To: design. Subject: kick-off, heavy-lift drone.

Survey and inspection firms, and the schools that train their pilots, want a battery multirotor drone that lifts a proper camera or scanner and still stays in the 25 kg class. We plan for 50 a year.

- Payload is 6 kg. Take-off mass is 24.9 kg at most, so 18.9 kg ready to fly without payload.
- It flies for 30 minutes with the payload and lands with a fifth of the charge left. The supply is 44.4 V, from 22.2 V packs, because users own chargers for those.
- If any one motor dies in a hover at full load, it must stay up and land under control.
- Ready to fly, it stands within a 2 m square and is no taller than 1.25 m. For the van it must come down to 900 mm without tools.
- Payload cradles, up to 400 mm long, clamp on two STANAG 4694 accessory rails at 182 mm centres. They need 450 mm of free height under the rails, and two 12 V outlets of 4 A each.
- It works in rain and dust to IP54, and in air up to 40 °C.
- Position and heading come from satellites, since compasses fail near steel. The two antennas must be at least 900 mm apart.
- Trainees land badly. Allow for twice the take-off weight on one side of the landing gear.
- A crew must be able to change a damaged rotor arm in the field within ten minutes, with hand tools. It must be impossible to fit one in the wrong place.

We have our own machining, assembly and electronics benches. Regular suppliers cover castings, sheet metal, plastics moulding and printing, composites, rubber, springs, circuit boards, wiring and surface treatment.

The designer's answer:

Mass is the tightest number here. At 24.9 kg the craft weighs 244 N. The motors must hold that steadily, keep a margin for gusts, and still hold it when one of them has died.

**Eight rotors on four arms**

A dead motor rules out four single rotors. A flat ring of eight survives it. In a 2 m square, with 40 mm between tips, the ring takes propellers of about 560 mm, or 1.95 m² of disc. Four stacked pairs of 740 mm propellers give 1.72 m², and each lower rotor works in the wake of the upper one, so pairs cost hover power. I choose pairs all the same. They need four arms, roots and connectors where the ring needs eight. With hubs at ±495 mm they also leave 250 mm between neighbouring discs, and the antenna masts can fold down through that gap. The ring's 40 mm would not pass a 53 mm antenna head. Over the blade tips the craft measures 1,730 mm each way.

The propellers are bought, 29 × 9.5 inch, each driven directly by an outrunner of 100 rpm/V. At 3,700 rpm a motor gives 3 N m at 32 A, and a pair lifts 143 N. All four pairs lift 572 N, 2.3 times the weight. Torque follows thrust, so an average rotor hovers on 3 × 30.5/71.5 = 1.3 N m, against 2 N m rated. If its partner dies, a motor must hold 61 N. That takes 2.6 N m, which is over the rating but under the peak, so the craft must land at once. How long the windings bear it has to be worked out from the maker's data.

Each rotor runs on two sealed 6800 bearings in a hollow aluminium post. The lower bearing is held between a shoulder and a retaining ring and takes thrust both ways. The upper one slides on a wave spring, which alone sets the preload. Half the motors hang upside down, so two notches drain the lip under the rotor cap, and the motor plate is closed in the middle to keep rain out of the bearing bore. The price is that a motor must come off its plate before its retainer screw can be reached.

**An arm that unplugs**

The arm is a bought carbon tube, 48 × 1 mm. At the root collar the moment is 143 N × 0.4275 m = 61 N m. On a section modulus of 1,700 mm³ that is 36 MPa, and the tube bends 0.9 mm at the motors. A 40 mm tube would be strong enough too, at 52 MPa or 0.05% strain where carbon laminates are commonly allowed 0.3%, but would bend 1.75 times as far.

The tube is bonded into a 7075 socket with a flange and a long spigot, which slides into a milled corner block. A flange alone would put all the bending on screws 34 mm apart in height. The spigot instead bears near the face and again in a wall 53 mm further back, where it presses with 143 × 442/53 = 1.2 kN. Four M4 screws hold the arm in. A tapered pin clocks it before the connector meets, and stands on the other side for arms of the other hand. Turned over to suit the pin, a wrong arm is refused by the keyed connector.

Two milled frames are bonded and pinned on the outer end of each tube and carry a motor plate above and below. A printed nylon body round them holds one potted controller on each flank, under a finned heat sink in the rotors' wash. All four pods are built from the same pieces.

**A shallow box for a body**

The corner blocks stand between a floor and a lid 65 mm apart. An arm at full thrust loads the two plates as a couple: 143 × 475/66.5 = 1,020 N in each, with the lever taken to the middle of the block's screws. The plates, walls and battery deck are routed from phenolic laminate, 1.5 mm thick and 2 mm for the deck. Carbon sheet would be far stiffer, but it conducts, and open 44 V boards sit 3 mm above the floor and close under the hatch. This is the choice I trust least, because a thin lid in compression may buckle. Spacers tie lid and floor together. The lid's buckling load, with the hatch opening in it, must be worked out, and ribs or thicker sheet drawn if it falls short of 1,020 N; then a load test has to decide.

At 50 a year I want no expensive tooling. Flat pieces are routed or laser-cut, blocks and rails milled, posts turned or sawn, and nose, tail and pods printed in PA12. Only the rubber feet, 200 a year, get a mould.

The legs are 30 × 1 mm carbon tubes, 26.5° from upright. They spread outward under the lower discs and pass the blade tips with about 50 mm to spare. Twice the take-off weight on two legs is 244 N each. With a lever of 229 mm to the socket's mouth, on 639 mm³, that is 87 MPa. Each leg is clamped and cross-bolted, so a broken one can be replaced.

The antenna masts pivot at the deck's edge. A sprung plunger, 20 mm from the pivot, pins each one when it is raised. About 0.1 kg at the head, 0.3 m out and pulled at 23 m/s², loads that pin with some 35 N. Pulling the knob frees the mast to fold down.

**Packs, leads and water**

Four 22.2 V, 22 Ah packs, two in series twice, give 44.4 V and 44 Ah. They lie strapped on the deck and plug into sockets that reach up through a hatch behind it. Peak current is 8 × 32 = 256 A, or 128 A a string, so each string has 6 AWG leads and a 150 A fuse. Each motor has its own 40 A fuse and 14 AWG pair, which runs through the arm's connector and tube.

Foam gaskets, squeezed from 2 to 1.4 mm, seal plates and walls. An O-ring squeezed 23% seals each arm root. The controllers are potted. The motors are left open and drain.

**Order of work**

Motors and arms are built on the bench. The floor takes blocks, posts, boards and autopilot, then nose, tail and walls. The lid follows with its radios and receivers, on leads long enough to let it rise 100 mm, then the deck, with its pack gates already screwed on from below, legs, arms and masts. Propellers and packs go on last, after the motors have been tested without propellers, and the rear pack stops are bonded on behind the first packs. The hatch's eight screws open the fuses with the deck in place. Lifting the lid means taking the deck off first.

**What holds and what does not**

- Mass: missed. The pieces come to 18.9 kg, but the harness adds about 0.7 kg. With 6 kg the craft takes off at 25.6 kg; within 24.9 kg it carries 5.3 kg. The milled, printed and routed pieces, all but the thin lid, must shed that 0.7 kg; a weight list has to show where, and the load tests must be run on the lighter ones.
- Supply of 44.4 V from 22.2 V packs: met.
- Thirty minutes loaded: missed. At an estimated 72 A, 44 Ah × 0.8 lasts 29 minutes; a more cautious 3.8 kW gives 25. Thirty at 3.8 kW take 1,900/(44.4 × 0.8) = 53.5 Ah, or 1.6 kg more of such packs. Each would be 22% bigger, more than the pack gates let through, so these would have to grow too. Would the buyer give up that much payload, or fly 25 minutes?
- One motor dead: the thrust is there on paper, 61 N of some 71.5 N; control, and the partner's heat on the way down, are to be tested.
- Size: met, at 1.73 m square (limit 2 m), 1.09 m tall (1.25 m) and 0.72 m with masts folded by hand (0.9 m).
- Payload rails: met, 450 mm long at 182 mm centres, 521 mm above the ground where 450 mm are needed.
- 12 V outlets: to be tested. A bare regulator board may overheat at 4 A, so the two payload regulators get heat sinks under the floor.
- IP54 and 40 °C: to be tested, the open motors above all.
- Antenna spacing: met, 1.05 m against 900 mm. Each antenna has its own receiver; the position and heading they give are to be tested in flight.
- Hard landing: to be tested. The leg tube has room at 87 MPa, or 0.09% strain, but the plate and socket above it need a stress sum and a drop test.
- Arm change: four screws, and an arm of the wrong hand is refused, while two of the same hand are alike and may change places; the ten minutes are to be tested. Red film on the front arms would mark a flank as the nose after one swap, so the body carries the mark: the nose is dyed red and the front cheeks are painted to match.

One trap lies in the packs. The cells of a 1.9 kg pack fill about a litre, so its sleeve is 73 × 63 × 220 mm. A sleeve twice as high could hold a pack of about twice the mass, and four of those would break the mass limit before any payload. So an aluminium gate on the deck stands over each pair and leaves 148 mm across and 67 mm above the mat, and phenolic stops 223 mm apart keep longer packs from lying flat. A pack slides in from behind, tipped over the rear stop. A longer one can pass the gate too and be strapped down with its tail 5 mm up on that stop, so the handbook must forbid flying with a pack that doesn't lie flat. The largest that does is 9% bigger, which could add 0.7 kg on four; the handbook must take that off the payload. Gates and stops weigh 0.08 kg, counted in the 18.9 kg.

I have not yet drawn the lighter pieces into the model below. It stays unreleased until they are in, the buyer has answered and the tests named above are passed.

design.py (build123d, millimetres) builds the pieces and their assembly, and ends with product, the parts list, where each made piece names the folder of its shop programs. Its other words: bodies: what moves as one, the first standing still; joins: how the copies of a body hold; joints: a tree, each at 0 in the pose drawn; after: joints that move first; holds_by: the pair that keeps a setting, or hand, or load; stops: copies that meet at the end of a range; cables: drawn only; order: each copy with the way it comes from, and how far; show: about six seconds of the product at work; carries: the load of its use; yearly: how many are made in a year; spec: the ratings, loads, sizes and flows of such a product; drives: what moves each axis; tools: tool points with their payload; balances: it walks, flies, swims or balances. Part 1 of 4:

FILE: design.py
"""Coaxial eight-rotor drone of the 25 kg class, for 6 kg of payload. The nose points to -y."""

from math import asin, cos, degrees, dist, radians, sin, sqrt, tan

from build123d import *


# ---------------------------------------------------------------- layout
ARM_Z = 565                      # arm axes over the floor; the body's heights count from here
MOTOR_R = 700
ARM_ANGLES = (225, 315, 45, 135)                  # front left, front right, rear right, rear left
SPINS = (1, -1, -1, 1, 1, -1, -1, 1)              # upper and lower rotor of each arm; 1 is anticlockwise from above
BLADE_ANGLES = (0, 11, 0, -11, 0, -6, 0, 6)
CLEAR = {2.2: 2.5, 2.5: 2.9, 2.9: 3.4, 3: 3.4, 4: 4.5, 5: 5.5}      # clearance holes
PILOT = {2.2: 1.7, 2.9: 2.3}                      # holes for thread-forming screws
SUNK_D = 9                                        # countersink for ISO 10642 M4
PITCH = {2.5: 0.45, 3: 0.5, 4: 0.7, 5: 0.8, 8: 0.75}
TAP_DEPTH = {3: 7.5, 4: 10, 5: 9.5}               # usual blind holes: the thread, and the drill under it
DRILL_PAST = {3: 1.5, 4: 1.5, 5: 2}
GLUE_GAP = 0.2                                    # on the diameter of bonded tubes

# ---------------------------------------------------------------- centre body
PLATE_T, WALL_T, ROOM_H = 1.5, 1.5, 65
ROOM_Z = ROOM_H / 2
SKIN_Z = ROOM_Z + PLATE_T
FOAM_T, FOAM_GAP = 2, 1.4                         # foam seals are squeezed 30%; blocks, posts and spacers set the gap
GASKET_INSET, GASKET_REBATE = (0.3, 2.8), 5.5     # from the plates' edge; behind a corner block's face
STRIP_W, STRIP_X, WALL_BEVEL = 5, -4.4, 1.1
WALL_H = ROOM_H - 2 * FOAM_GAP
NOSE_Y, NOSE_HALF, NOSE_T, PLATE_LIP = 274, 62, 2.2, 1
CHEEK_ANGLE, CHEEK_L = 31, 99.2
CHEEK_SCREW_S, CHEEK_POST_S, PORT_S = 8, 49, 76   # along a cheek, from the nose
WALL_SCREW_Z = 21
SIDE_X, SIDE_L = 222, 292
SIDE_POST_YS = (-110, -48, 48, 110)
POST_W, POST_THREAD = 6, 6.5
NOSE_SCREW = (58, 6.5)
NOSE_RETURN, NOSE_COLUMN = 15, 10
WAIST_X, WAIST_Y, WAIST_H = 67.5, 6.7, 28         # between their screws the columns are cut back, and end in a blunt land
LAMP_X, LAMP_Z, LAMP_D, LAMP_THREAD = 31, -6.5, 22, 18
CAMERA_Z, LENS_D, CAMERA_EAR, CAMERA_BOSS_H = -11.5, 14, 14, 6
LENS_COLLAR_D, LENS_GROOVE = 20, (16.4, 2)
LENS_LEAD_IN, LENS_LEAD_ANGLE, LENS_LEAD_R = 1.5, 20, 0.3         # the lead-in for the lens's O-ring, to ISO 3601-2
LENS_SHOULDER_D = 16                              # pushes the O-ring past the lead-in and closes its groove
PORT_D, PORT_THREAD, PORT_RING_T, PORT_CAP_L = 42, 28, 2.5, 24
SWITCH_THREAD, SERVICE_THREAD, SERVICE_X = 16, 12, 32      # stop switch and the autopilot's service socket on the tail
VENT_Y, VENT_THREAD = -250, 6
WHIP_X, WHIP_THREAD, WHIP_ANGLE, WHIP_DROP = 213, 6, 27.5, 8
WHIP_D, WHIP_SLEEVE_L, WHIP_L = 13, 142, 233
STUB_Y, STUB_L = 250, 69                          # a quarter wave at 1090 MHz
SPACER_D = 7

# Rails to STANAG 4694
RAIL_X, RAIL_W, RAIL_NECK, RAIL_H = 91, 21.2, 15.6, 10
RAIL_GAUGE_W, RAIL_GAUGE_H, RAIL_GAUGE_DEPTH = 19, 2.74, 4.17
RAIL_SLOT, RAIL_SLOT_DEPTH, RAIL_PITCH = 5.35, 3, 10
RAIL_BREAK = 0.25                                 # the edges of slots and ends are broken on the mill; they are drawn sharp
RAIL_CHANNEL = (12.6, 6)                          # hollow under the rail
RAIL_FOOT = 4                                     # metal under a screw's head, which stays 0.8 under the slots' floor
TOP_RAIL_L, TOP_RAIL_Y, TOP_RAIL_HOLES = 130, -174, (-30, 40)
PAYLOAD_RAIL_L, PAYLOAD_RAIL_HOLES = 450, (-204, -102, 102, 204)

# ---------------------------------------------------------------- arm roots and legs
ROOT_R = 264                                      # face of a corner block
BLOCK_W, BLOCK_T, BLOCK_L = 104, 7, 66
WEB_Y, WEB_T, BOSS_W, BLOCK_FILLET = 37, 2, 8, 4.2        # behind the face
BLOCK_SCREW_XS = (-16, -61.5)
WEB_HOLE_D, WEB_HOLES = 25, ((-38.5, -15.5), (-38.5, 15.5))
CRADLE_Z, CRADLE_RIB, CRADLE_WALL = 28.5, 5, 3    # two ribs guide the spigot from the face to a second bore in the rear wall
FLANGE_W, FLANGE_H, FLANGE_T, FLANGE_R, FLANGE_SUNK, FLANGE_PLAY = 90, 58, 5, 5, 4, 0.2
FLANGE_RIM, FLANGE_FIELD, FLANGE_LEAD_IN = 3, 1.8, 0.8
FLANGE_SCREW_Z = 17
# The guide pin clocks the arm before its plug meets; it stands on the other side where the rotors have the other hand
GUIDE_D, GUIDE_PLAY, GUIDE_L, GUIDE_TAPER, GUIDE_SHANK, GUIDE_PRESS = 5, 0.15, 14, 4, 4, 0.02
SPIGOT_D, SPIGOT_PLAY, SPIGOT_END = 51, 0.08, -63
COLLAR_D, COLLAR_END = 54, 8.5
SEAL_CORD, SEAL_GROOVE = 1.5, (55, 1.15)
ARM_D, ARM_WALL, ARM_START, ARM_L = 48, 1, -61.5, 536
DOWEL_D, DOWEL_L, ROOT_DOWEL_X = 3, 6, -30        # three dowels in one line clock flange, tube and pod while the epoxy sets
ARM_PLUG, ARM_PLUG_KEY = (30, 14, 9), 4           # the keyed nose of the arm's connector, and the keys that clock it in the socket
PLUG_LEAD_IN, RECEPTACLE_T, BUSH_D, RECEPTACLE_FLOAT = 1.5, 3, 4.5, 0.8
BAR_L, BAR_BACK, BAR_FRONT, BAR_T = 124, -22, 3, 6
BAR_POCKETS, BAR_POCKET_W, BAR_POCKET_DEPTH = ((-50.5, 17), (0, 64), (50.5, 17)), 19, 5         # middle and length
LEG_PLATE_T, LEG_PLATE_WINDOW = 4, ((-4, 33), (-25, 11))
LEG_X, LEG_ANGLE = -41, 26.5                      # where the leg's axis leaves the leg plate
LEG_D, LEG_WALL, LEG_L = 30, 1, 553
LEG_SOCKET_AF, LEG_SOCKET_L, LEG_SEAT, LEG_PLAY = 34.5, 59, 13, 0.2
LEG_NOTCH = (13, 2.5)                             # from, deep
LEG_SCREWS = ((-7, -6), (-7, 6), (8, 0))
LEG_BOLT_S, LEG_LUG_W, LEG_LUG_R, LEG_LUG_X, LEG_SLIT, LEG_SLIT_L = 31, 14, 6, -22.5, 1.5, 22
FOOT_D, FOOT_PLUG_L = 31, 14
FOOT_NECK = (ARM_Z - SKIN_Z - LEG_PLATE_T - FOOT_D / 2) / cos(radians(LEG_ANGLE)) - LEG_SEAT - LEG_L

# ---------------------------------------------------------------- pods
FRAME_X, FRAME_T, FRAME_HALF_W, FRAME_TOP = 29, 6, 26, 41.5
FRAME_RING_R, FRAME_LEG, POD_SCREW_Z = 27, 7, 19
CABLE_WAY_W, CABLE_WAY_H, CABLE_WAY_Z = 26, 9, 31.5               # passes a plug
MOTOR_PLATE_L, MOTOR_PLATE_W, MOTOR_PLATE_T = 70, 58, 3.5
MOTOR_PLATE_WINDOW = (25.5, 11, 36)               # middle, along, across
MOTOR_PLATE_POCKET = (22, 2.5)                    # across, deep; its floor keeps the rain out of a hanging motor's bearing bore
EAR_L, EAR_T, EAR_H, EAR_SCREW_Z = 13, 2.95, 8, 37
MOTOR_Z = FRAME_TOP + MOTOR_PLATE_T
POD_L, POD_WALL, POD_NOSE_X = 105, 1.2, 44
TRAY_Y, TRAY_HALF_H, TRAY_STEP_Y = 42, 27, 34
ROOF = ((40, 27), (34, 32.5), (22, 38))           # half of the pod's roof, seen along the arm
COVER_X, COVER_FACE_H, COVER_T = 57, 42, 1.5
COVER_SCREWS = ((-15, 0), (15, 0), (28, -16), (-28, 16))
SINK_H, SINK_BASE, FIN_H, FIN_T, FIN_PITCH, FINS = 52, 1.2, 6.8, 1, 6, 9
FIN_L, FIN_STEP, FIN_ROWS, LONG_FINS = 9, 12, 7, 3
SINK_SCREW, SINK_EYE = (48, 21.5), (24, 3)        # the eye shows the controller's lamp
TIE_X, TIE_W, TIE_T = 36, 2.5, 1
ESC_L, ESC_W, ESC_H, ESC_PAD = 66, 32, 13.4, (50, 20, 2)
LEAD_PLUG, LEAD_PLUG_NOSE, LEAD_PLUG_Y = (24, 8, 9), (22, 6, 6), 37.5

# ---------------------------------------------------------------- motors, 36 slots and 42 poles
MOTOR_D, BASE_FOOT_D, BASE_CONE_H, BASE_FLOOR, BASE_RIM_H, BASE_RIM_T = 83, 60, 5.5, 6.5, 11, 1.2
MOTOR_PCD, BASE_DRAIN_D, BASE_WELL_D, BASE_WELL_Z, BASE_RIB_W = 40, 12, 66, 3, 8
BASE_WINDOW = (32.5, 11, 28)                      # radius, width, degrees
WINDOWS = 6
HUB_POST_D, HUB_POST_H, HUB_SHOULDER_D = 22, 40, 24
# Two 6800-2RS C3, 8 to 23 um loose. The lower one is located by a shoulder and a ring; the upper one slides on a wave spring, which alone sets the preload
BEARING_BORE, BEARING_D, BEARING_W, BEARING_LAND_D = 10, 19, 5, 17
FIXED_SEAT_D, SLIDING_SEAT_D = 18.99, 19.01       # M7 and H7
BEARING_ZS = (6, HUB_POST_H - BEARING_W)
CIRCLIP_GROOVE, CIRCLIP_T = (20, 1.1), 1          # the groove is that of DIN 472
SHIELD_D, SHIELD_GAP = 15, 0.5                    # shoulders on cap and retainer cover the bearings' seals, and keep the rotor on if a bearing fails
WAVE_GAP, WAVE_PRESS = 1.5, 0.2
STATOR_D, STATOR_Z, STATOR_H, COIL_OVER, SLOTS = 75, 20, 11, 2, 36
AIR_GAP, MAGNET_T, MAGNET_W, POLES = 0.5, 2.5, 4.6, 42
RING_Z, RING_BORE = 12, 81
CAP_SPIGOT_Z, CAP_RIM_Z, CAP_CONE_Z, SEAT_Z, SEAT_D = 37.5, 47.5, 52.5, 54, 36
CAP_ROOMS = ((78.6, 46.3), (54, 48.5))            # across, up to
CAP_HUB_D, CAP_LIP_D, CAP_RECESS_Z, CAP_BOSS_D = 31.5, 29, 47, 12.5
CAP_DRAIN_W = 6                                   # two notches in the lip drain a hanging motor's cap
CAP_VENT_ZS, CAP_VENT, CAP_SAW_D = (41, 42.8, 44.6), (1, 3), 40   # high, deep
CAP_WINDOW = (28, 16, 18)
SHAFT_HEAD_D, SHAFT_HEAD_T, SHAFT_TOP = 13, 2, 62
JOURNAL_D, SHAFT_PRESS_D, PILOT_D = 10, 10.02, 9.97               # the first two are ground; the journal to js5, a light press of 4 um in the mean
SHAFT_HOLLOW, SHAFT_THREAD = (7.5, 43), 7.5
SHAFT_END = BEARING_ZS[0] + 0.5                   # short of the lower bearing's face, so that the retainer clamps the inner rings
BEARING_SPACER_BORE, SPACER_RIB_D, SPACER_RIB_W = 10.1, 16.5, 2     # the bearing spacer; its rib keeps it centred until the shaft is in
RETAINER_T = 2
PROP_PCD, PROP_HUB_D, PROP_HUB_H, PROP_WASHER_T = 24, 44, 14, 2
# 29 x 9.5 inch blade: radius, chord, thickness, angle, rise
BLADE = ((6, 41, 12.5, 0, 0), (28, 41, 12, 7, 0.5), (48, 46, 11, 22, 2.5), (72, 57, 9.5, 30, 4.5), (100, 64, 8, 27, 5), (135, 63, 6.5, 21, 3.5),
         (180, 57, 5.2, 16, 1.5), (230, 50, 4.2, 12.5, 0), (280, 42, 3.3, 10, -1), (325, 33, 2.4, 9, -2), (358, 25, 1.8, 8, -3), (370, 15, 1.2, 8, -3))

# ---------------------------------------------------------------- battery deck
DECK_Z, DECK_T, DECK_W, DECK_L = 73, 2, 400, 236
DECK_TOP = DECK_Z + DECK_T
DECK_POST_X, DECK_POST_Y, CENTRE_POST_Y = 193, 102, -14
DECK_POST_D, DECK_COLLAR_D, DECK_COLLAR_H, DECK_POST_AF = 7, 9, 19, 8
DECK_STUD_L, DECK_STUD_RELIEF, LONG_THREAD = 10, (3, 1.5), 11.5
DECK_WINDOW, DECK_WINDOW_YS = (56, 90), (-50, 50)
DECK_RAIL_XS, DECK_RAIL_T, DECK_EAR_L = (185, 202, 215), 3, 26
DECK_RAIL_HOLE_YS = (-80, -60, -40, 40, 60, 80)
MAT_T = 5                                         # keeps the packs clear of the deck's screws
PACK_W, PACK_L, PACK_H, PACK_EDGE, PACK_XS = 73, 220, 63, 3, (55, 128)
PACK_Z = DECK_TOP + MAT_T
PAD_W, PAD_H, PAD_T = 61, 40, 1
PACK_HOOD = (50, 12)
PACK_CREASE = (12, 0.8, 0.4)                      # long, wide, proud
STRAP_W, STRAP_T, STRAP_YS, STRAP_XS, STRAP_SLOT = 30, 1.5, (-45, 17, 79), (7, 179), 4
BUCKLE_Z, STRAP_TAB = 90, (56, 22, 1)
PACK_GATE, PACK_GATE_BAR, PACK_GATE_Y = (148, 72), 6, -14         # opening for a pair of packs, across and above the deck; between two straps
PACK_STOP, PACK_STOP_Y = (60, 6, 10), 114.5       # long, wide, high

# ---------------------------------------------------------------- antenna masts
PIVOT_X, PIVOT_Z, MAST_ANGLE = 221, DECK_Z - 9, 49
MAST_D, MAST_WALL, MAST_START, MAST_END = 16, 1, 23, 455
FORK_BACK, FORK_W, FORK_R, FORK_FLOOR, FORK_SCREW = -31.5, 22, 9, 10, (194, 7)
FORK_LEG, FORK_FILLET = 9, 3.1                    # the fork stands on the lid and props the deck
LOCK_R, LOCK_ANGLE, LOCK_EAR_R, LOCK_LOBE_R = 20, 122, 7, 5.5     # an index plunger pins the raised mast
LOCK_THREAD, LOCK_PIN_D, LOCK_STROKE = 8, 5, 6
FORK_SLIT, FORK_SLIT_END, FORK_SAW_D = 1.5, -24, 100      # lets the pivot bolt draw the cheeks together
TONGUE_T, HEEL_L, PIVOT_HOLE = 8, 7, 5.1
FRICTION_D, FRICTION_BORE, FRICTION_T = 15, 5.3, 1.2      # DIN 9021 sizes; their drag only steadies the mast
ROOT_BLOCK = (15, 41, 30, 20)                     # from, to, across, thick
ROOT_CABLE_S, ROOT_CABLE_D, ROOT_WAY_D, ROOT_WAY_START = 20, 5, 12, 16.5
CUP_D, CUP_H, CUP_BAND, CUP_LEAN, SLEEVE_D, SLEEVE_L = 53, 33, 7, 7, 22, 21
CUP_WALL = 2.5
CUP_SCREW_SS, CUP_SCREW_T, CUP_LUG_W, CUP_SLIT, CUP_PLAY = (-5, -15), -11.5, 9, 2, 0.3
HEAD_PIN_S, HEAD_PIN_T, HEAD_SLOT, HEAD_SWING = -15, 14, (7, 3.2), 15       # a screw in a slot of the mast keeps the head on
ANTENNA_D, ANTENNA_TOP_D, ANTENNA_H, ANTENNA_SCREW_Y = 52, 47, 87, 16

# ---------------------------------------------------------------- electrics
BOARD_POST_H, BOARD_T, BOARD_CORNER = 3, 1.6, 3
BOARD_Z = -ROOM_Z + BOARD_POST_H
# The power board stands on the floor, close under a hatch, and its sockets reach through that; the lid lifts off without it
POWER_BOARD, POWER_BOARD_Y, POWER_POST_D, POWER_POST_H = (144, 120), 180, 6, 48
POWER_BOARD_SCREWS = ((-38, 54), (38, 54), (-66, -27), (66, -27), (0, 22))
POWER_TOP = -ROOM_Z + POWER_POST_H + BOARD_T
SOCKET, SOCKET_XS, SOCKET_Y, SOCKET_FLANGE, SOCKET_RISE = (26, 14), (21, 55), 41, (32, 20, 2), 10
SHROUD, PIN_X, PIN_D, PLUG_H = (23, 11, 12), 6.5, 7, 14
TAIL_DS, TAIL_PLAY = (6, 5), 0.2                  # solder tails, plus and minus
FUSE_X, FUSE_Y, FUSE_PITCH, FUSE_BLADE, TERMINAL = 29.5, 22, 30, 0.8, (9, 9, 7)
MOTOR_PLUG_PITCH, MOTOR_POLE_X, FEED_PLUG_YS, SIGNAL_PLUG_Y = 17, 3.6, (-0.5, -9.5), 14       # along the front edge, and along the sides
HATCH_Y, HATCH_OPENING, HATCH_LAP, HATCH_NUT_LAP, HATCH_SEAL = 188, (146, 106), 13.5, 9, (0.5, 4.5)
HATCH_FOAM_T, HATCH_GAP, HATCH_NUT_D, SOCKET_FOAM_T, SOCKET_GAP = 1.5, 1, 5, 3, 2.1
HATCH_Z = SKIN_Z + HATCH_GAP
SOCKET_H = HATCH_Z + PLATE_T + SOCKET_RISE - POWER_TOP
REGULATOR, REGULATOR_SCREW, REGULATOR_PLUG_Y = (40, 64), (15, 27), 25
AUTOPILOT_REGULATOR, PAYLOAD_REGULATOR = (45, 35), (150, 0)
COOLER_BOSS, COOLER_FINS, GAP_PAD_T, GAP_PAD_GAP = (28, 24), (7, 44, 5), 1, 0.8       # fins: count, long, high
TRAY, TRAY_AT, TRAY_SCREW = (96, 104), -112, (40, 44)
DAMPER_D, DAMPER_H, DAMPER_WALL = 14, 12, 0.8     # four hold 0.1 kg at 19 Hz: half of the rotors' turns in hover, a quarter of blade passing
AUTOPILOT, AUTOPILOT_SCREW = (46, 94, 30), (17, 40)
RECEIVER, RECEIVER_AT, RECEIVER_SCREWS = (34, 100, 8), (57.5, -116), ((-11.5, -44), (11.5, -44), (0, 44))
RADIO, RADIO_AT, RADIO_SCREWS = (26, 76, 8), (130, -100), ((0, -33), (0, 33))
TRAFFIC, TRAFFIC_AT, TRAFFIC_SCREWS = (32, 22, 8), (0, -61), ((-11, 0), (11, 0))
ENCODER, ENCODER_AT, ENCODER_SCREWS = (70, 34, 8), (0, 10), ((-30, 0), (30, 0))
RANGEFINDER, RANGEFINDER_AT, RANGEFINDER_SCREWS = (44, 28, 32), (-140, 62), ((-15, 0), (15, 0))      # outside the rails, where it sees past the payload
GROMMET_HOLE, BULKHEAD_AT, LEAD_GROMMET = 8, (196, 44), (-184, -40)

# ---------------------------------------------------------------- patterns
ON_FLOOR = (Align.CENTER, Align.CENTER, Align.MIN)
HANGING = (Align.CENTER, Align.CENTER, Align.MAX)
FLIP = Rot(180, 0, 0)


def corners(x, y):
    return [(-x, -y), (x, -y), (x, y), (-x, y)]


def pair(x, y):
    return [(-x, y), (x, y)]


def polar(r, angle):
    return (r * cos(radians(angle)), r * sin(radians(angle)))


def bolt_circle(pcd, first=45):
    return [polar(pcd / 2, first + 90 * k) for k in range(4)]


def shifted(points, origins):
    return [(x + u, y + v) for x, y in origins for u, v in points]


def at_corners(points):
    """Points of one corner block, in the body's plan, for all four."""
    return [tuple((Rot(0, 0, angle) * Pos(ROOT_R + x, y)).position)[:2] for angle in ARM_ANGLES for x, y in points]


def on_cheek(s, inward):
    """A point of the rear right cheek in the body's plan."""
    (ax, ay), (nx, ny) = polar(s, -CHEEK_ANGLE), polar(inward, -CHEEK_ANGLE - 90)
    return (NOSE_HALF + ax + nx, NOSE_Y + ay + ny)


BLOCK_SCREWS = [(x, y) for x in BLOCK_SCREW_XS for y in (-WEB_Y, WEB_Y)]
FLANGE_SCREWS = corners(WEB_Y, FLANGE_SCREW_Z)
LEG_SCREW_SPOTS = shifted(LEG_SCREWS, [(LEG_X, 0)])
SIDE_POSTS = [(side * (SIDE_X - WALL_T - POST_W / 2), y) for side in (-1, 1) for y in SIDE_POST_YS]
WALL_POSTS = corners(*on_cheek(CHEEK_POST_S, WALL_T + POST_W / 2)) + SIDE_POSTS
END_SCREWS = corners(NOSE_SCREW[0], NOSE_Y - NOSE_SCREW[1])
OUTER_POSTS = corners(DECK_POST_X, DECK_POST_Y)
INNER_POSTS = corners(RAIL_X, DECK_POST_Y) + [(0, CENTRE_POST_Y)]
RAIL_SPACERS = corners(RAIL_X, PAYLOAD_RAIL_HOLES[-1])
RAIL_NUTS = pair(RAIL_X, TOP_RAIL_Y + TOP_RAIL_HOLES[1])
SPACERS = OUTER_POSTS + INNER_POSTS + RAIL_SPACERS
SOCKETS = [(side * x, POWER_BOARD_Y + SOCKET_Y) for side in (-1, 1) for x in SOCKET_XS]
FUSE_BOLTS = shifted(pair(FUSE_PITCH / 2, 0), pair(FUSE_X, POWER_BOARD_Y + FUSE_Y))
POWER_POSTS = shifted(POWER_BOARD_SCREWS, [(0, POWER_BOARD_Y)])
HATCH_SCREWS = [(i * (HATCH_OPENING[0] / 2 + HATCH_NUT_LAP), HATCH_Y + j * (HATCH_OPENING[1] / 2 + HATCH_NUT_LAP)) for i in (-1, 0, 1) for j in (-1, 0, 1) if i or j]
MODULE_SCREWS = shifted(RECEIVER_SCREWS, pair(*RECEIVER_AT)) + shifted(RADIO_SCREWS, pair(*RADIO_AT)) + shifted(TRAFFIC_SCREWS, [TRAFFIC_AT])
REGULATORS = pair(*AUTOPILOT_REGULATOR) + pair(*PAYLOAD_REGULATOR)
BOARD_POSTS = shifted(corners(*REGULATOR_SCREW), REGULATORS)
DAMPERS = shifted(corners(*TRAY_SCREW), [(0, TRAY_AT)])
ARM_DOWELS = (ROOT_DOWEL_X, MOTOR_R - ROOT_R - FRAME_X, MOTOR_R - ROOT_R + FRAME_X)
STRAP_SLOTS = [(side * x, y) for side in (-1, 1) for x in (STRAP_XS[0] - STRAP_SLOT / 2, STRAP_XS[1] + STRAP_SLOT / 2) for y in STRAP_YS]
GATE_SCREWS = shifted(pair((PACK_GATE[0] + PACK_GATE_BAR) / 2, 0), pair(sum(PACK_XS) / 2, PACK_GATE_Y))


# ---------------------------------------------------------------- features that many pieces share
def facing(point, normal):
    """A place on a face: z points out of the work."""
    return Plane(origin=point, z_dir=normal).location


def on_top(points, z):
    return [Pos(x, y, z) for x, y in points]


def underneath(points, z):
    return [Pos(x, y, z) * FLIP for x, y in points]


def turned(profile):
    """A half section of (radius, z) points, to be revolved about z."""
    with BuildSketch(Plane.XZ) as section:
        Polygon(*profile, align=None)
    return section.sketch


def tapped_hole(d, thread=None):
    """A blind metric hole under z = 0: the thread at its major diameter, the tap drill and its point."""
    thread = thread or TAP_DEPTH[d]
    core, depth = (d - PITCH[d]) / 2, thread + DRILL_PAST[d]
    with BuildPart(mode=Mode.PRIVATE) as hole:
        revolve(turned([(0, 0), (d / 2, 0), (d / 2, -thread), (core, -thread), (core, -depth), (0, -depth - core * tan(radians(20)))]), Axis.Z)
    return hole.part


def rod(d, depth):
    """A plain round from z = 0 down, for one-sided holes."""
    return Solid.make_cylinder(d / 2, depth, Plane.XY.offset(-depth))


def arc_slots(radius, width, span):
    """The motor's cooling windows."""
    with BuildSketch() as slots:
        for k in range(WINDOWS):
            middle = 360 / WINDOWS * (k + 0.5)
            SlotArc(Edge.make_circle(radius, start_angle=middle - span / 2, end_angle=middle + span / 2), width)
    return slots.sketch


# ================================================================ centre body
def body_outline():
    corner = at_corners([(0, BLOCK_W / 2)])[2]
    quarter = [corner[::-1], corner, (NOSE_HALF, NOSE_Y + PLATE_LIP)]
    half = quarter + [(-x, y) for x, y in reversed(quarter)]
    return half + [(-x, -y) for x, y in half]


def hatch_outline(lap):
    """The hatch's opening, grown by lap."""
    with BuildSketch() as outline, Locations((0, HATCH_Y)):
        RectangleRounded(HATCH_OPENING[0] + 2 * lap, HATCH_OPENING[1] + 2 * lap, min(4 + lap, 8))
    return outline.sketch


def make_top_plate():
    opening = hatch_outline(0)
    with BuildPart() as plate:
        with BuildSketch():
            Polygon(*body_outline(), align=None)
            add(opening, mode=Mode.SUBTRACT)
        extrude(amount=PLATE_T)
        with Locations(WALL_POSTS + END_SCREWS + MODULE_SCREWS + shifted(ENCODER_SCREWS, [ENCODER_AT])):
            Hole(CLEAR[3] / 2)
        with Locations(at_corners(BLOCK_SCREWS) + SPACERS + RAIL_NUTS + corners(*FORK_SCREW)):
            Hole(CLEAR[4] / 2)
        with Locations(HATCH_SCREWS):
            Hole((HATCH_NUT_D + 0.1) / 2)
        with Locations(pair(*BULKHEAD_AT)):
            Hole((WHIP_THREAD + 0.2) / 2)
    return plate.part


def make_hatch():
    outline = hatch_outline(HATCH_LAP)
    with BuildPart() as hatch:
        with BuildSketch():
            add(outline)
            with Locations(SOCKETS):
                RectangleRounded(SOCKET[0] + 0.6, SOCKET[1] + 0.6, 2.3, mode=Mode.SUBTRACT)
        extrude(amount=PLATE_T)
        with Locations(HATCH_SCREWS):
            Hole(CLEAR[3] / 2)
    return hatch.part


def make_hatch_gasket():
    inner, outer = (hatch_outline(lap) for lap in HATCH_SEAL)
    with BuildPart() as gasket:
        extrude(outer, HATCH_FOAM_T, dir=(0, 0, 1))
        extrude(inner, HATCH_FOAM_T, dir=(0, 0, 1), mode=Mode.SUBTRACT)
    return gasket.part


def make_bottom_plate():
    with BuildPart() as plate:
        with BuildSketch():
            Polygon(*body_outline(), align=None)
            with Locations(pair(*PAYLOAD_REGULATOR)):
                RectangleRounded(COOLER_BOSS[0] + 0.6, COOLER_BOSS[1] + 0.6, 3.3, mode=Mode.SUBTRACT)
        extrude(amount=PLATE_T)
        with Locations(WALL_POSTS + END_SCREWS + BOARD_POSTS + POWER_POSTS + DAMPERS + shifted(RANGEFINDER_SCREWS, [RANGEFINDER_AT])):
            Hole(CLEAR[3] / 2)
        with Locations(at_corners(BLOCK_SCREWS) + SPACERS):
            Hole(CLEAR[4] / 2)
        with Locations(at_corners(LEG_SCREW_SPOTS)):                # round the heads of the leg screws
            Hole(5)
        with Locations(pair(WHIP_X, 0) + [(0, VENT_Y), (0, STUB_Y)]):
            Hole((WHIP_THREAD + 0.2) / 2)
        with Locations(LEAD_GROMMET):
            Hole(GROMMET_HOLE / 2)
    return plate.part


def wall(length, screws, port=False):
    """A flat wall from x = 0 on, with a pair of screws at each of the places given."""
    with BuildPart() as panel:
        Box(length, WALL_H, WALL_T, align=(Align.MIN, Align.CENTER, Align.MAX))
        with Locations([(x, y) for x in screws for y in (-WALL_SCREW_Z, WALL_SCREW_Z)]):
            Hole(CLEAR[3] / 2)
        if port:
            with Locations((PORT_S, 0)):
                Hole((PORT_THREAD + 0.2) / 2)
    return panel.part


def make_side_wall():
    """Its ends are bevelled on the inside, square to the seals on the corner blocks."""
    blank = wall(SIDE_L, [SIDE_L / 2 + y for y in SIDE_POST_YS])
    with BuildPart() as panel:
        add(blank)
        chamfer(panel.faces().sort_by(Axis.Z)[-1].edges().filter_by(Axis.Y), WALL_BEVEL)
    return panel.part


def make_body_gasket():
    with BuildSketch() as rim:
        Polygon(*body_outline(), align=None)
    outer, inner = (offset(rim.sketch, -inset, kind=Kind.INTERSECTION) for inset in GASKET_INSET)
    with BuildPart() as gasket:
        extrude(outer, FOAM_T, dir=(0, 0, 1))
        extrude(inner, FOAM_T, dir=(0, 0, 1), mode=Mode.SUBTRACT)
    return gasket.part


def make_socket_gasket():
    with BuildPart() as gasket:
        with BuildSketch():
            RectangleRounded(*SOCKET_FLANGE[:2], 5)
            RectangleRounded(*SOCKET, 2, mode=Mode.SUBTRACT)
        extrude(amount=SOCKET_FOAM_T)
    return gasket.part


def make_front_cheek():
    return wall(CHEEK_L, (CHEEK_SCREW_S, CHEEK_POST_S), port=True)


def make_rear_cheek():
    return wall(CHEEK_L, (CHEEK_SCREW_S, CHEEK_POST_S))


def make_wall_post():
    hole = tapped_hole(3, POST_THREAD)
    with BuildPart() as post:
        Box(POST_W, POST_W, ROOM_H)
        with Locations(Pos(0, 0, ROOM_Z), Pos(0, 0, -ROOM_Z) * FLIP):
            add(hole, mode=Mode.SUBTRACT)
        with Locations([facing((0, 0, z), (1, 0, 0)) for z in (-WALL_SCREW_Z, WALL_SCREW_Z)]):
            Hole(3 / 2)
    return post.part


def pillar(d, length, screw, thread):
    """Round, drilled through and tapped at both ends; the origin is its middle."""
    with BuildPart() as post:
        Cylinder(d / 2, length)
        chamfer(post.edges().filter_by(GeomType.CIRCLE), 0.3)
        with Locations(Pos(0, 0, length / 2), Pos(0, 0, -length / 2) * FLIP):
            CounterBoreHole((screw - PITCH[screw]) / 2, screw / 2, thread)
    return post.part


def make_spacer():
    return pillar(SPACER_D, ROOM_H, 4, LONG_THREAD)


def end_panel():
    """What nose and tail share: a face on y = 0, and a column behind each cheek."""
    def behind_cheek(s, inward):
        x, y = on_cheek(s, inward)
        return (x, NOSE_Y - y)

    recess = [behind_cheek(0, WALL_T + FOAM_GAP), behind_cheek(STRIP_W + 0.5, WALL_T + FOAM_GAP), behind_cheek(STRIP_W + 0.5, WALL_T)]
    half = [(NOSE_HALF, 0), *recess, behind_cheek(NOSE_RETURN, WALL_T), behind_cheek(NOSE_RETURN, WALL_T + NOSE_COLUMN),
            behind_cheek(0, WALL_T + NOSE_COLUMN + 3), (NOSE_HALF - NOSE_COLUMN, NOSE_T)]
    x, y = behind_cheek(CHEEK_SCREW_S, WALL_T)
    nx, ny = polar(1, CHEEK_ANGLE - 90)
    screws = [facing((side * x, y, z), (side * nx, ny, 0)) for side in (-1, 1) for z in (-WALL_SCREW_Z, WALL_SCREW_Z)]
    with BuildPart() as panel:
        with BuildSketch():
            Polygon(*half, *[(-x, y) for x, y in reversed(half)], align=None)
        extrude(amount=WALL_H / 2, both=True)
        with Locations(pair(*NOSE_SCREW)):                          # the plates bear on these
            Cylinder(3.5, ROOM_H)
        with BuildSketch():                                         # the columns' waist
            Rectangle(3 * NOSE_HALF, 6 * NOSE_COLUMN)
            Rectangle(2 * WAIST_X, 2 * WAIST_Y, mode=Mode.SUBTRACT)
        extrude(amount=WAIST_H / 2, both=True, mode=Mode.SUBTRACT)
        with Locations(screws + on_top(pair(*NOSE_SCREW), ROOM_Z) + underneath(pair(*NOSE_SCREW), -ROOM_Z)):
            add(rod(PILOT[2.9], 9), mode=Mode.SUBTRACT)
    return panel.part


def make_nose():
    blank = end_panel()
    ears, seat_y = pair(CAMERA_EAR, CAMERA_Z), NOSE_T + CAMERA_BOSS_H
    groove = LENS_GROOVE[0] / 2
    mouth = groove + LENS_LEAD_IN * tan(radians(LENS_LEAD_ANGLE))
    with BuildPart() as nose:
        add(blank)
        with BuildSketch(Plane.XZ):                                 # the brow over each lamp, and the field between them
            Polygon((LAMP_X - 9, LAMP_Z + 13), (LAMP_X + 9, LAMP_Z + 13), (LAMP_X + 22, ROOM_Z - 3), (LAMP_X + 5, ROOM_Z - 3), align=None)
            mirror(about=Plane.YZ)
            Polygon((-15, LAMP_Z + 15), (15, LAMP_Z + 15), (LAMP_X - 2, ROOM_Z - 3), (2 - LAMP_X, ROOM_Z - 3), align=None)
        extrude(amount=-1, mode=Mode.SUBTRACT)
        with BuildSketch(Plane.XZ.offset(-NOSE_T)):
            with Locations(ears):
                Circle(3)
            with Locations((0, CAMERA_Z)):
                Circle(LENS_COLLAR_D / 2)
        extrude(amount=-CAMERA_BOSS_H)
        with Locations(facing((0, seat_y, CAMERA_Z), (0, 1, 0))):
            CounterBoreHole((LENS_D + 0.6) / 2, groove, LENS_LEAD_IN + LENS_GROOVE[1])
            Cone(groove, mouth, LENS_LEAD_IN, align=HANGING, mode=Mode.SUBTRACT)
        fillet(nose.faces().filter_by(GeomType.CONE).edges().filter_by(GeomType.CIRCLE), LENS_LEAD_R)
        with Locations([facing((x, seat_y, z), (0, 1, 0)) for x, z in ears]):
            add(rod(CLEAR[2.5], CAMERA_BOSS_H + NOSE_T), mode=Mode.SUBTRACT)
        with BuildSketch(Plane.XZ):
            with Locations(pair(LAMP_X, LAMP_Z)):
                Circle((LAMP_THREAD + 0.4) / 2)
        extrude(amount=-NOSE_T, mode=Mode.SUBTRACT)
    return nose.part


def make_tail():
    blank = end_panel()
    with BuildPart() as tail:
        add(blank)
        with BuildSketch(Plane.XZ):
            Circle((SWITCH_THREAD + 0.4) / 2)
            with Locations((SERVICE_X, 0)):
                Circle((SERVICE_THREAD + 0.4) / 2)
        extrude(amount=-NOSE_T, mode=Mode.SUBTRACT)
    return tail.part


def rail_slots(length):
    count = round(length / RAIL_PITCH) - 1
    return [(k - (count - 1) / 2) * RAIL_PITCH for k in range(count)]


def rail_flanks():
    """Half of the STANAG 4694 section, from the foot up: two faces at 45 degrees through the gauge's corners."""
    over, lower = (RAIL_W - RAIL_GAUGE_W) / 2, RAIL_H - RAIL_GAUGE_DEPTH
    upper = lower + RAIL_GAUGE_H
    return [(RAIL_NECK / 2, 0), (RAIL_NECK / 2, lower - (RAIL_GAUGE_W - RAIL_NECK) / 2), (RAIL_W / 2, lower + over), (RAIL_W / 2, upper - over),
            (RAIL_GAUGE_W / 2 - (RAIL_H - upper), RAIL_H)]


def rail(length, holes):
    half, stops = rail_flanks(), [-length / 2, *holes, length / 2]
    with BuildPart() as bar:
        with BuildSketch(Plane.XZ):
            Polygon(*half, *[(-x, z) for x, z in reversed(half)], align=None)
        extrude(amount=length / 2, both=True)
        with Locations([(0, y, RAIL_H) for y in rail_slots(length)]):
            Box(2 * RAIL_W, RAIL_SLOT, RAIL_SLOT_DEPTH, align=HANGING, mode=Mode.SUBTRACT)
        with BuildSketch():
            for start, end in zip(stops, stops[1:]):
                if end - start > 30:
                    with Locations((0, (start + end) / 2)):
                        SlotOverall(end - start - 14, RAIL_CHANNEL[0], rotation=90)
        extrude(amount=RAIL_CHANNEL[1], mode=Mode.SUBTRACT)
        with Locations([(0, y, RAIL_H) for y in holes]):
            CounterBoreHole(CLEAR[4] / 2, 4, RAIL_H - RAIL_FOOT)
    return bar.part


def make_top_rail():
    return rail(TOP_RAIL_L, TOP_RAIL_HOLES)


def make_payload_rail():
    return rail(PAYLOAD_RAIL_L, PAYLOAD_RAIL_HOLES)


# ================================================================ arm roots and legs
def make_corner_block():
    """Its face lies on x = 0 and the arm points along +x."""
    m4, m3 = tapped_hole(4), tapped_hole(3)
    inner, outer = WEB_Y - BOSS_W / 2, WEB_Y + BOSS_W / 2
    neck, tail = BLOCK_SCREW_XS[0] - BOSS_W / 2, BLOCK_SCREW_XS[1] + BOSS_W / 2
    waists = [((neck + tail) / 2, side * (WEB_Y + way * (WEB_T / 2 + BLOCK_FILLET))) for side in (-1, 1) for way in (-1, 1)]
    with BuildPart() as block:
        with BuildSketch() as plan:
            Rectangle(BLOCK_T, BLOCK_W, align=(Align.MAX, Align.CENTER))
            with Locations((0, -WEB_Y), (0, WEB_Y)):
                Rectangle(BLOCK_L, BOSS_W, align=(Align.MAX, Align.CENTER))
            fillet([v for v in plan.vertices() if abs(v.X + BLOCK_T) < 0.01 and abs(v.Y) < outer + 0.01], BLOCK_FILLET)
            with Locations(waists):
                SlotOverall(neck - tail, 2 * BLOCK_FILLET, mode=Mode.SUBTRACT)
        extrude(amount=ROOM_Z, both=True)
        with BuildSketch():                                         # the cradle: guide ribs and rear wall
            Rectangle(BLOCK_L, 2 * WEB_Y, align=(Align.MAX, Align.CENTER))
            with Locations([(-BLOCK_T, side * (inner + CRADLE_RIB / 2) / 2) for side in (-1, 1)]):
                RectangleRounded(-tail - BLOCK_T, inner - CRADLE_RIB / 2, BLOCK_FILLET, align=(Align.MAX, Align.CENTER), mode=Mode.SUBTRACT)
            with Locations((tail - CRADLE_WALL, 0)):
                RectangleRounded(BLOCK_L, 2 * inner, BLOCK_FILLET, align=(Align.MAX, Align.CENTER), mode=Mode.SUBTRACT)
            with Locations(waists):
                SlotOverall(neck - tail, 2 * BLOCK_FILLET, mode=Mode.SUBTRACT)
        extrude(amount=CRADLE_Z, both=True)
        with Locations((0, 0, -ROOM_Z), (0, 0, ROOM_Z)):            # rebates for the body's gaskets
            Box(2 * GASKET_REBATE, BLOCK_W, 2 * FOAM_GAP, mode=Mode.SUBTRACT)
        with Locations([facing((x, side * outer, z), (0, side, 0)) for x, z in WEB_HOLES for side in (-1, 1)]):
            add(rod(WEB_HOLE_D, BOSS_W), mode=Mode.SUBTRACT)
        with BuildSketch(Plane.YZ):
            RectangleRounded(FLANGE_W + FLANGE_PLAY, FLANGE_H + FLANGE_PLAY, FLANGE_R)
        extrude(amount=-FLANGE_SUNK, mode=Mode.SUBTRACT)
        chamfer(block.faces().sort_by(Axis.X)[-1].inner_wires()[0].edges(), FLANGE_LEAD_IN)
        with Locations(facing((-FLANGE_SUNK, 0, 0), (1, 0, 0))):
            CounterBoreHole(SPIGOT_D / 2, SEAL_GROOVE[0] / 2, SEAL_GROOVE[1], BLOCK_L)
            Cone(SPIGOT_D / 2, SPIGOT_D / 2 + SEAL_GROOVE[1] + 0.4, SEAL_GROOVE[1] + 0.4, align=HANGING, mode=Mode.SUBTRACT)
        with Locations(facing((-FLANGE_SUNK, WEB_Y, 0), (1, 0, 0))):
            CounterSinkHole(GUIDE_D / 2, GUIDE_D / 2 + 0.8, GUIDE_L + 1, 90)
        with Locations(on_top(BLOCK_SCREWS, ROOM_Z) + underneath(BLOCK_SCREWS, -ROOM_Z) + [facing((-FLANGE_SUNK, y, z), (1, 0, 0)) for y, z in FLANGE_SCREWS]):
            add(m4, mode=Mode.SUBTRACT)
        with Locations([facing((-BLOCK_L, y, 0), (-1, 0, 0)) for y in (-WEB_Y, WEB_Y)]):
            add(m3, mode=Mode.SUBTRACT)
    return block.part


def make_arm_socket():
    """Along z, which is the arm's axis; z = 0 is the corner block's face."""
    spigot, bore, lip = (SPIGOT_D - SPIGOT_PLAY) / 2, (ARM_D + GLUE_GAP) / 2, ARM_D / 2 - ARM_WALL
    face = FLANGE_T - FLANGE_SUNK
    with BuildPart() as socket:
        with BuildSketch(Plane.XY.offset(-FLANGE_SUNK)):
            RectangleRounded(FLANGE_W, FLANGE_H, FLANGE_R)
            Circle(bore, mode=Mode.SUBTRACT)
        extrude(amount=FLANGE_T)
        chamfer(socket.faces().sort_by(Axis.Z)[-1].outer_wire().edges(), 0.8)
        revolve(turned([(lip, SPIGOT_END), (spigot - 0.8, SPIGOT_END), (spigot, SPIGOT_END + 0.8), (spigot, face), (COLLAR_D / 2, face), (COLLAR_D / 2, COLLAR_END - 0.6),
                        (COLLAR_D / 2 - 0.6, COLLAR_END), (bore + 0.6, COLLAR_END), (bore, COLLAR_END - 0.6), (bore, ARM_START), (lip, ARM_START)]), Axis.Z)
        with BuildSketch(Plane.XY.offset(face)) as fields:          # a sunk field on either side of the collar
            Rectangle(FLANGE_W - 2 * FLANGE_RIM, FLANGE_H - 2 * FLANGE_RIM)
            Circle(COLLAR_D / 2 + FLANGE_RIM, mode=Mode.SUBTRACT)
            fillet(fields.vertices().filter_by(lambda v: abs(v.Y) > FLANGE_SCREW_Z), 2.3)
        extrude(amount=-FLANGE_FIELD, mode=Mode.SUBTRACT)
        with Locations(on_top(FLANGE_SCREWS, face - FLANGE_FIELD)):
            CounterSinkHole(CLEAR[4] / 2, SUNK_D / 2, counter_sink_angle=90)
        with Locations((WEB_Y, 0)):
            Hole(GUIDE_SHANK / 2)
        with Locations((0, 0, ARM_START)):                          # notches for the plug's keys
            Box(ARM_PLUG_KEY, 2 * SPIGOT_D, 2 * (ARM_START - SPIGOT_END), align=HANGING, mode=Mode.SUBTRACT)
        with Locations(facing((0, SPIGOT_D / 2, ROOT_DOWEL_X), (0, 1, 0))):
            add(rod(DOWEL_D, DOWEL_L), mode=Mode.SUBTRACT)
    return socket.part


def guide_pin_profile():
    """From the shank's end to the tip; z = 0 is the shoulder."""
    shank, body, length = (GUIDE_SHANK + GUIDE_PRESS) / 2, (GUIDE_D - GUIDE_PLAY) / 2, FLANGE_T - FLANGE_FIELD
    return [(shank - 0.3, -length), (shank, 0.3 - length), (shank, 0), (body, 0), (body, GUIDE_L - GUIDE_TAPER), (1, GUIDE_L)]


def make_guide_pin():
    points = guide_pin_profile()
    with BuildPart() as pin:
        revolve(turned([(0, points[0][1]), *points, (0, GUIDE_L)]), Axis.Z)
    return pin.part


def make_cap_bar():
    with BuildPart() as bar:
        with BuildSketch():
            with Locations(((BAR_BACK + BAR_FRONT) / 2, 0)):
                RectangleRounded(BAR_FRONT - BAR_BACK, BAR_L, 3)
        extrude(amount=BAR_T)
        chamfer(bar.faces().sort_by(Axis.Z)[-1].edges(), 2)
        with BuildSketch():
            for y, length in BAR_POCKETS:
                with Locations(((BAR_BACK + BAR_FRONT) / 2, y)):
                    RectangleRounded(BAR_POCKET_W, length, 4.5)
        extrude(amount=BAR_POCKET_DEPTH, mode=Mode.SUBTRACT)
        with Locations(BLOCK_SCREWS[:2]):
            Hole(CLEAR[4] / 2)
    return bar.part


def make_leg_plate():
    back, side = BLOCK_SCREW_XS[1] - 6, WEB_Y + 6
    half = [(BAR_FRONT, BAR_L / 2 - 2), (BAR_FRONT - 10, BAR_L / 2 - 2), (BAR_BACK, side), (LEG_X + 2, WEB_Y - 6), (back + 12, side), (back, side), (back, WEB_Y - 8), (LEG_X - 21, 14)]
    with BuildPart() as plate:
        with BuildSketch() as plan:
            Polygon(*half, *[(x, -y) for x, y in reversed(half)], align=None)
            Polygon(*LEG_PLATE_WINDOW, *[(x, -y) for x, y in reversed(LEG_PLATE_WINDOW)], align=None, mode=Mode.SUBTRACT)
            fillet(plan.vertices(), 4.5)
        extrude(amount=-LEG_PLATE_T, dir=(0, 0, 1))
        with Locations(BLOCK_SCREWS):
            Hole(CLEAR[4] / 2)
        with Locations(LEG_SCREW_SPOTS):
            Hole(CLEAR[5] / 2)
    return plate.part


def make_leg_socket():
    """Along the leg, which points to -z; the origin is the middle of the slanted face that bears on the leg plate."""
    m5, seat = tapped_hole(5), Rot(0, LEG_ANGLE, 0)
    lug_z = LEG_LUG_R - LEG_SOCKET_L
    with BuildPart() as socket:
        with BuildSketch(Plane.XY.offset(-LEG_SOCKET_L)):
            RegularPolygon(LEG_SOCKET_AF / 2, 8, major_radius=False, rotation=22.5)
        extrude(amount=LEG_SOCKET_L + LEG_SOCKET_AF / 2)
        split(bisect_by=Plane(seat), keep=Keep.BOTTOM)
        with Locations(seat * Pos(LEG_NOTCH[0], 0, 0)):
            Box(LEG_SOCKET_AF, 2 * LEG_SOCKET_AF, LEG_NOTCH[1], align=(Align.MIN, Align.CENTER, Align.MAX), mode=Mode.SUBTRACT)
        with BuildSketch(Plane.XZ):
            with Locations((LEG_LUG_X, lug_z)):
                Circle(LEG_LUG_R)
                Rectangle(LEG_LUG_R, 2 * LEG_LUG_R, align=(Align.MIN, Align.CENTER))
        extrude(amount=LEG_LUG_W / 2, both=True)
        with Locations(Pos(0, 0, -LEG_SOCKET_L) * FLIP):
            add(rod(LEG_D + LEG_PLAY, LEG_SOCKET_L - LEG_SEAT), mode=Mode.SUBTRACT)
            Cone(LEG_D / 2 - 0.4, LEG_D / 2 + 0.6, 1, align=HANGING, mode=Mode.SUBTRACT)
        with Locations((0, 0, -LEG_SOCKET_L)):
            Box(LEG_SOCKET_AF, LEG_SLIT, LEG_SLIT_L, align=(Align.MAX, Align.CENTER, Align.MIN), mode=Mode.SUBTRACT)
        with Locations(facing((LEG_LUG_X, LEG_LUG_W / 2, lug_z), (0, 1, 0))):
            CounterBoreHole(4 / 2, CLEAR[4] / 2, LEG_LUG_W / 2)
        with Locations(facing((0, 0, -LEG_BOLT_S), (0, 1, 0))):
            Hole(CLEAR[5] / 2)
        with Locations([seat * Pos(x, y) for x, y in LEG_SCREWS]):
            add(m5, mode=Mode.SUBTRACT)
    return socket.part


def tube(d, wall_t, length):
    with BuildPart() as stock:
        with BuildSketch():
            Circle(d / 2)
            Circle(d / 2 - wall_t, mode=Mode.SUBTRACT)
        extrude(amount=length)
    return stock.part

def make_arm_tube():
    stock = tube(ARM_D, ARM_WALL, ARM_L)
    with BuildPart() as arm:
        add(stock)
        with Locations([facing((0, ARM_D / 2, x - ARM_START), (0, 1, 0)) for x in ARM_DOWELS]):
            add(rod(DOWEL_D, DOWEL_L), mode=Mode.SUBTRACT)
    return arm.part


def make_leg():
    stock = tube(LEG_D, LEG_WALL, LEG_L)
    with BuildPart() as leg:
        add(stock)
        with Locations(facing((0, 0, LEG_BOLT_S - LEG_SEAT), (0, 1, 0))):
            Hole(CLEAR[5] / 2)
    return leg.part


def make_foot():
    """The plug points to +z, into the leg."""
    plug, hollow = LEG_D / 2 - LEG_WALL - 0.05, 10.5
    with BuildPart() as foot:
        with BuildSketch(Plane.XZ):
            with BuildLine():
                Polyline((0, -FOOT_NECK - 4), (hollow - 4, -FOOT_NECK - 4), (hollow - 0.5, -FOOT_NECK), (hollow, FOOT_PLUG_L), (plug - 1, FOOT_PLUG_L), (plug, FOOT_PLUG_L - 2),
                         (plug, 0), (FOOT_D / 2, 0), (FOOT_D / 2, -FOOT_NECK))
                CenterArc((0, -FOOT_NECK), FOOT_D / 2, 0, -90)
                Line((0, -FOOT_NECK - FOOT_D / 2), (0, -FOOT_NECK - 4))
            make_face()
        revolve(axis=Axis.Z)
    return foot.part


# ================================================================ pods; x runs out along the arm
def make_pod_frame():
    """A ring that is bonded and pinned on the tube, with two legs for each motor plate; the leads lie between the legs."""
    m3, leg = tapped_hole(3, POST_THREAD), FRAME_HALF_W - FRAME_LEG
    with BuildPart() as frame:
        with BuildSketch(Plane.YZ) as face:
            Circle(FRAME_RING_R)
            Rectangle(2 * FRAME_HALF_W, 2 * FRAME_TOP, mode=Mode.INTERSECT)
            with Locations(pair(FRAME_HALF_W - FRAME_LEG / 2, 0)):
                Rectangle(FRAME_LEG, 2 * FRAME_TOP)
            fillet([v for v in face.vertices() if abs(abs(v.X) - leg) < 0.01 and abs(v.Y) < FRAME_TOP - 1], 2.1)
            Circle((ARM_D + GLUE_GAP) / 2, mode=Mode.SUBTRACT)
        extrude(amount=FRAME_T / 2, both=True)
        chamfer(frame.edges().filter_by(GeomType.CIRCLE).filter_by(lambda edge: edge.is_closed).sort_by(Axis.X)[0], 0.5)
        with Locations([facing((0, side * FRAME_HALF_W, side * POD_SCREW_Z), (0, side, 0)) for side in (-1, 1)]):
            add(m3, mode=Mode.SUBTRACT)
        with Locations([facing((0, 0, z), (0, 1, 0)) for z in (-EAR_SCREW_Z, EAR_SCREW_Z)]):
            Hole(3 / 2)
        with Locations((0, 0, FRAME_RING_R)):
            add(rod(DOWEL_D, DOWEL_L), mode=Mode.SUBTRACT)
    return frame.part


def make_motor_plate():
    """The motor stands on z = 0; four ears reach down over the frames."""
    with BuildPart() as plate:
        with BuildSketch():
            Rectangle(MOTOR_PLATE_L, MOTOR_PLATE_W)
            with Locations(pair(MOTOR_PLATE_WINDOW[0], 0)):
                SlotOverall(*MOTOR_PLATE_WINDOW[:0:-1], rotation=90, mode=Mode.SUBTRACT)
            with Locations((0, -MOTOR_PLATE_W / 2), (0, MOTOR_PLATE_W / 2)):
                SlotOverall(24, 14, rotation=90, mode=Mode.SUBTRACT)
        extrude(amount=-MOTOR_PLATE_T)
        add(rod(*MOTOR_PLATE_POCKET), mode=Mode.SUBTRACT)
        with Locations(on_top(corners((MOTOR_PLATE_L - EAR_L) / 2, (MOTOR_PLATE_W - EAR_T) / 2), -MOTOR_PLATE_T)):
            Box(EAR_L, EAR_T, EAR_H, align=HANGING)
        with Locations(underneath(bolt_circle(MOTOR_PCD), -MOTOR_PLATE_T)):
            CounterSinkHole(CLEAR[4] / 2, SUNK_D / 2, counter_sink_angle=90)
        with Locations([facing((x, 0, EAR_SCREW_Z - MOTOR_Z), (0, 1, 0)) for x in (-FRAME_X, FRAME_X)]):
            Hole(CLEAR[3] / 2)
    return plate.part


def pod_section(inset=0):
    """The pod's body between its two trays, seen along the arm."""
    quarter = [(y - inset, z - inset) for y, z in ROOF]
    half = quarter + [(-y, z) for y, z in reversed(quarter)]
    with BuildSketch(Plane.YZ) as section:
        Polygon(*half, *[(-y, -z) for y, z in half], align=None)
    return section.sketch


def tray_section(inset=0):
    """A controller's tray, seen from above: deep beside the frames, shallow beside the end cover."""
    start, step, end = inset - POD_L / 2, POD_NOSE_X - inset, POD_L / 2 - inset
    with BuildSketch() as section:
        Polygon((start, FRAME_HALF_W + inset), (step, FRAME_HALF_W + inset), (step, TRAY_STEP_Y + inset), (end, TRAY_STEP_Y + inset), (end, TRAY_Y), (start, TRAY_Y), align=None)
    return section.sketch


def make_pod_body():
    outside, inside, tray, bay = pod_section(), pod_section(POD_WALL), tray_section(), tray_section(POD_WALL)
    flanks = (Location(), FLIP)
    with BuildPart() as pod:
        extrude(Pos(-POD_L / 2, 0, 0) * outside, POD_L / 2 + POD_NOSE_X, dir=(1, 0, 0))
        extrude(Pos(POD_WALL - POD_L / 2, 0, 0) * inside, POD_L, dir=(1, 0, 0), mode=Mode.SUBTRACT)
        for flank in flanks:
            extrude(flank * tray, TRAY_HALF_H, both=True)
            extrude(flank * bay, TRAY_HALF_H - POD_WALL, both=True, mode=Mode.SUBTRACT)
        with Locations([flank * facing((x, TRAY_Y, z), (0, 1, 0)) for flank in flanks for x, z in corners(*SINK_SCREW)]):
            Box(POD_L - 2 * SINK_SCREW[0], POD_L - 2 * SINK_SCREW[0], TRAY_Y - TRAY_STEP_Y, align=HANGING)
            add(rod(PILOT[2.2], TRAY_Y - TRAY_STEP_Y), mode=Mode.SUBTRACT)
        with Locations([flank * Pos(0, TRAY_STEP_Y + POD_WALL, 0) for flank in flanks]):          # the leads are laid into both ends
            Box(POD_L, TRAY_Y, CABLE_WAY_W, align=(Align.CENTER, Align.MIN, Align.CENTER), mode=Mode.SUBTRACT)
        with Locations([flank * facing((x, FRAME_HALF_W + POD_WALL, POD_SCREW_Z), (0, 1, 0)) for flank in flanks for x in (-FRAME_X, FRAME_X)]):
            add(rod(CLEAR[3], POD_WALL), mode=Mode.SUBTRACT)
        with Locations([flank * Pos(0, 0, TRAY_HALF_H) for flank in flanks]):
            Box(MOTOR_PLATE_L + 1, MOTOR_PLATE_W + 1, MOTOR_Z, align=ON_FLOOR, mode=Mode.SUBTRACT)
            with Locations(pair(FRAME_X, 0)):                                                     # round the ear screws
                Box(FRAME_T + 2, 2 * TRAY_STEP_Y, MOTOR_Z, align=ON_FLOOR, mode=Mode.SUBTRACT)
            with Locations(corners(TIE_X - 1, TRAY_Y - 3)):
                Box(TIE_W + 3, 13, 10, align=ON_FLOOR, mode=Mode.SUBTRACT)
        with BuildSketch(Plane.YZ.offset(-POD_L / 2)):
            Circle(ARM_D / 2 + 0.3)
            with Locations((0, -CABLE_WAY_Z), (0, CABLE_WAY_Z)):
                RectangleRounded(CABLE_WAY_W, CABLE_WAY_H, 2)
        extrude(amount=POD_WALL, mode=Mode.SUBTRACT)
        with Locations((POD_L / 2, 0, 0)):                                                        # the bar that takes the cover's screws
            Box(5, 2 * TRAY_STEP_Y, 7, align=(Align.MAX, Align.CENTER, Align.CENTER))
        for (y, z), depth in zip(COVER_SCREWS, (8, 8, 11.5, 11.5)):
            with Locations(facing((COVER_X - COVER_T, y, z), (1, 0, 0))):
                Cylinder(3.25, depth, align=HANGING)
                add(rod(PILOT[2.9], 9), mode=Mode.SUBTRACT)
    return pod.part


def make_end_cover():
    half_w, top = TRAY_STEP_Y - 0.4, ROOF[-1][1]
    section = pod_section()
    with BuildPart() as cover:
        with BuildSketch(Plane.XZ):
            Polygon((POD_NOSE_X + 0.3, -top), (POD_NOSE_X + 4, -top), (COVER_X, -COVER_FACE_H / 2), (COVER_X, COVER_FACE_H / 2), (POD_NOSE_X + 4, top), (POD_NOSE_X + 0.3, top), align=None)
        extrude(amount=half_w, both=True)
        extrude(section, COVER_X, dir=(1, 0, 0), mode=Mode.INTERSECT)
        offset(amount=-COVER_T, openings=cover.faces().sort_by(Axis.X)[0], kind=Kind.INTERSECTION)
        with Locations((POD_L / 2 + 0.4, 0, 0)):
            Box(12, 3 * half_w, 8, align=(Align.MAX, Align.CENTER, Align.CENTER), mode=Mode.SUBTRACT)
        with Locations([facing((COVER_X, y, z), (1, 0, 0)) for y, z in COVER_SCREWS]):
            Hole(CLEAR[2.9] / 2)
    return cover.part


def make_heat_sink():
    with BuildPart() as sink:
        with BuildSketch():
            RectangleRounded(POD_L, SINK_H, 2)
        extrude(amount=SINK_BASE)
        with BuildSketch(Plane.XY.offset(SINK_BASE)):
            with GridLocations(FIN_STEP, FIN_PITCH, FIN_ROWS, FINS):
                Rectangle(FIN_L, FIN_T)
            with GridLocations(0, FIN_PITCH, 1, LONG_FINS):
                Rectangle((FIN_ROWS - 3) * FIN_STEP + FIN_L, FIN_T)
        extrude(amount=FIN_H)
        with Locations((SINK_EYE[0], 0)):
            Hole(SINK_EYE[1] / 2)
        with Locations(corners(*SINK_SCREW)):
            Hole(CLEAR[2.2] / 2)
    return sink.part


# ================================================================ motors; z = 0 is the motor plate
def base_profile():
    """The motor base as it leaves the lathe, without the ring's groove."""
    fixed, sliding, land, post, rim = FIXED_SEAT_D / 2, SLIDING_SEAT_D / 2, BEARING_LAND_D / 2, HUB_POST_D / 2 - 0.02, MOTOR_D / 2 - 0.5
    lower, upper = BEARING_ZS[0] + BEARING_W, BEARING_ZS[1] - WAVE_GAP
    return [(fixed + 0.4, 0), (BASE_FOOT_D / 2, 0), (rim, BASE_CONE_H), (rim, BASE_RIM_H), (HUB_SHOULDER_D / 2, BASE_RIM_H), (HUB_SHOULDER_D / 2, STATOR_Z), (post, STATOR_Z),
            (post, HUB_POST_H - 0.3), (post - 0.3, HUB_POST_H), (sliding + 0.3, HUB_POST_H), (sliding, HUB_POST_H - 0.3), (sliding, upper), (land, upper), (land, lower), (fixed, lower), (fixed, 0.4)]
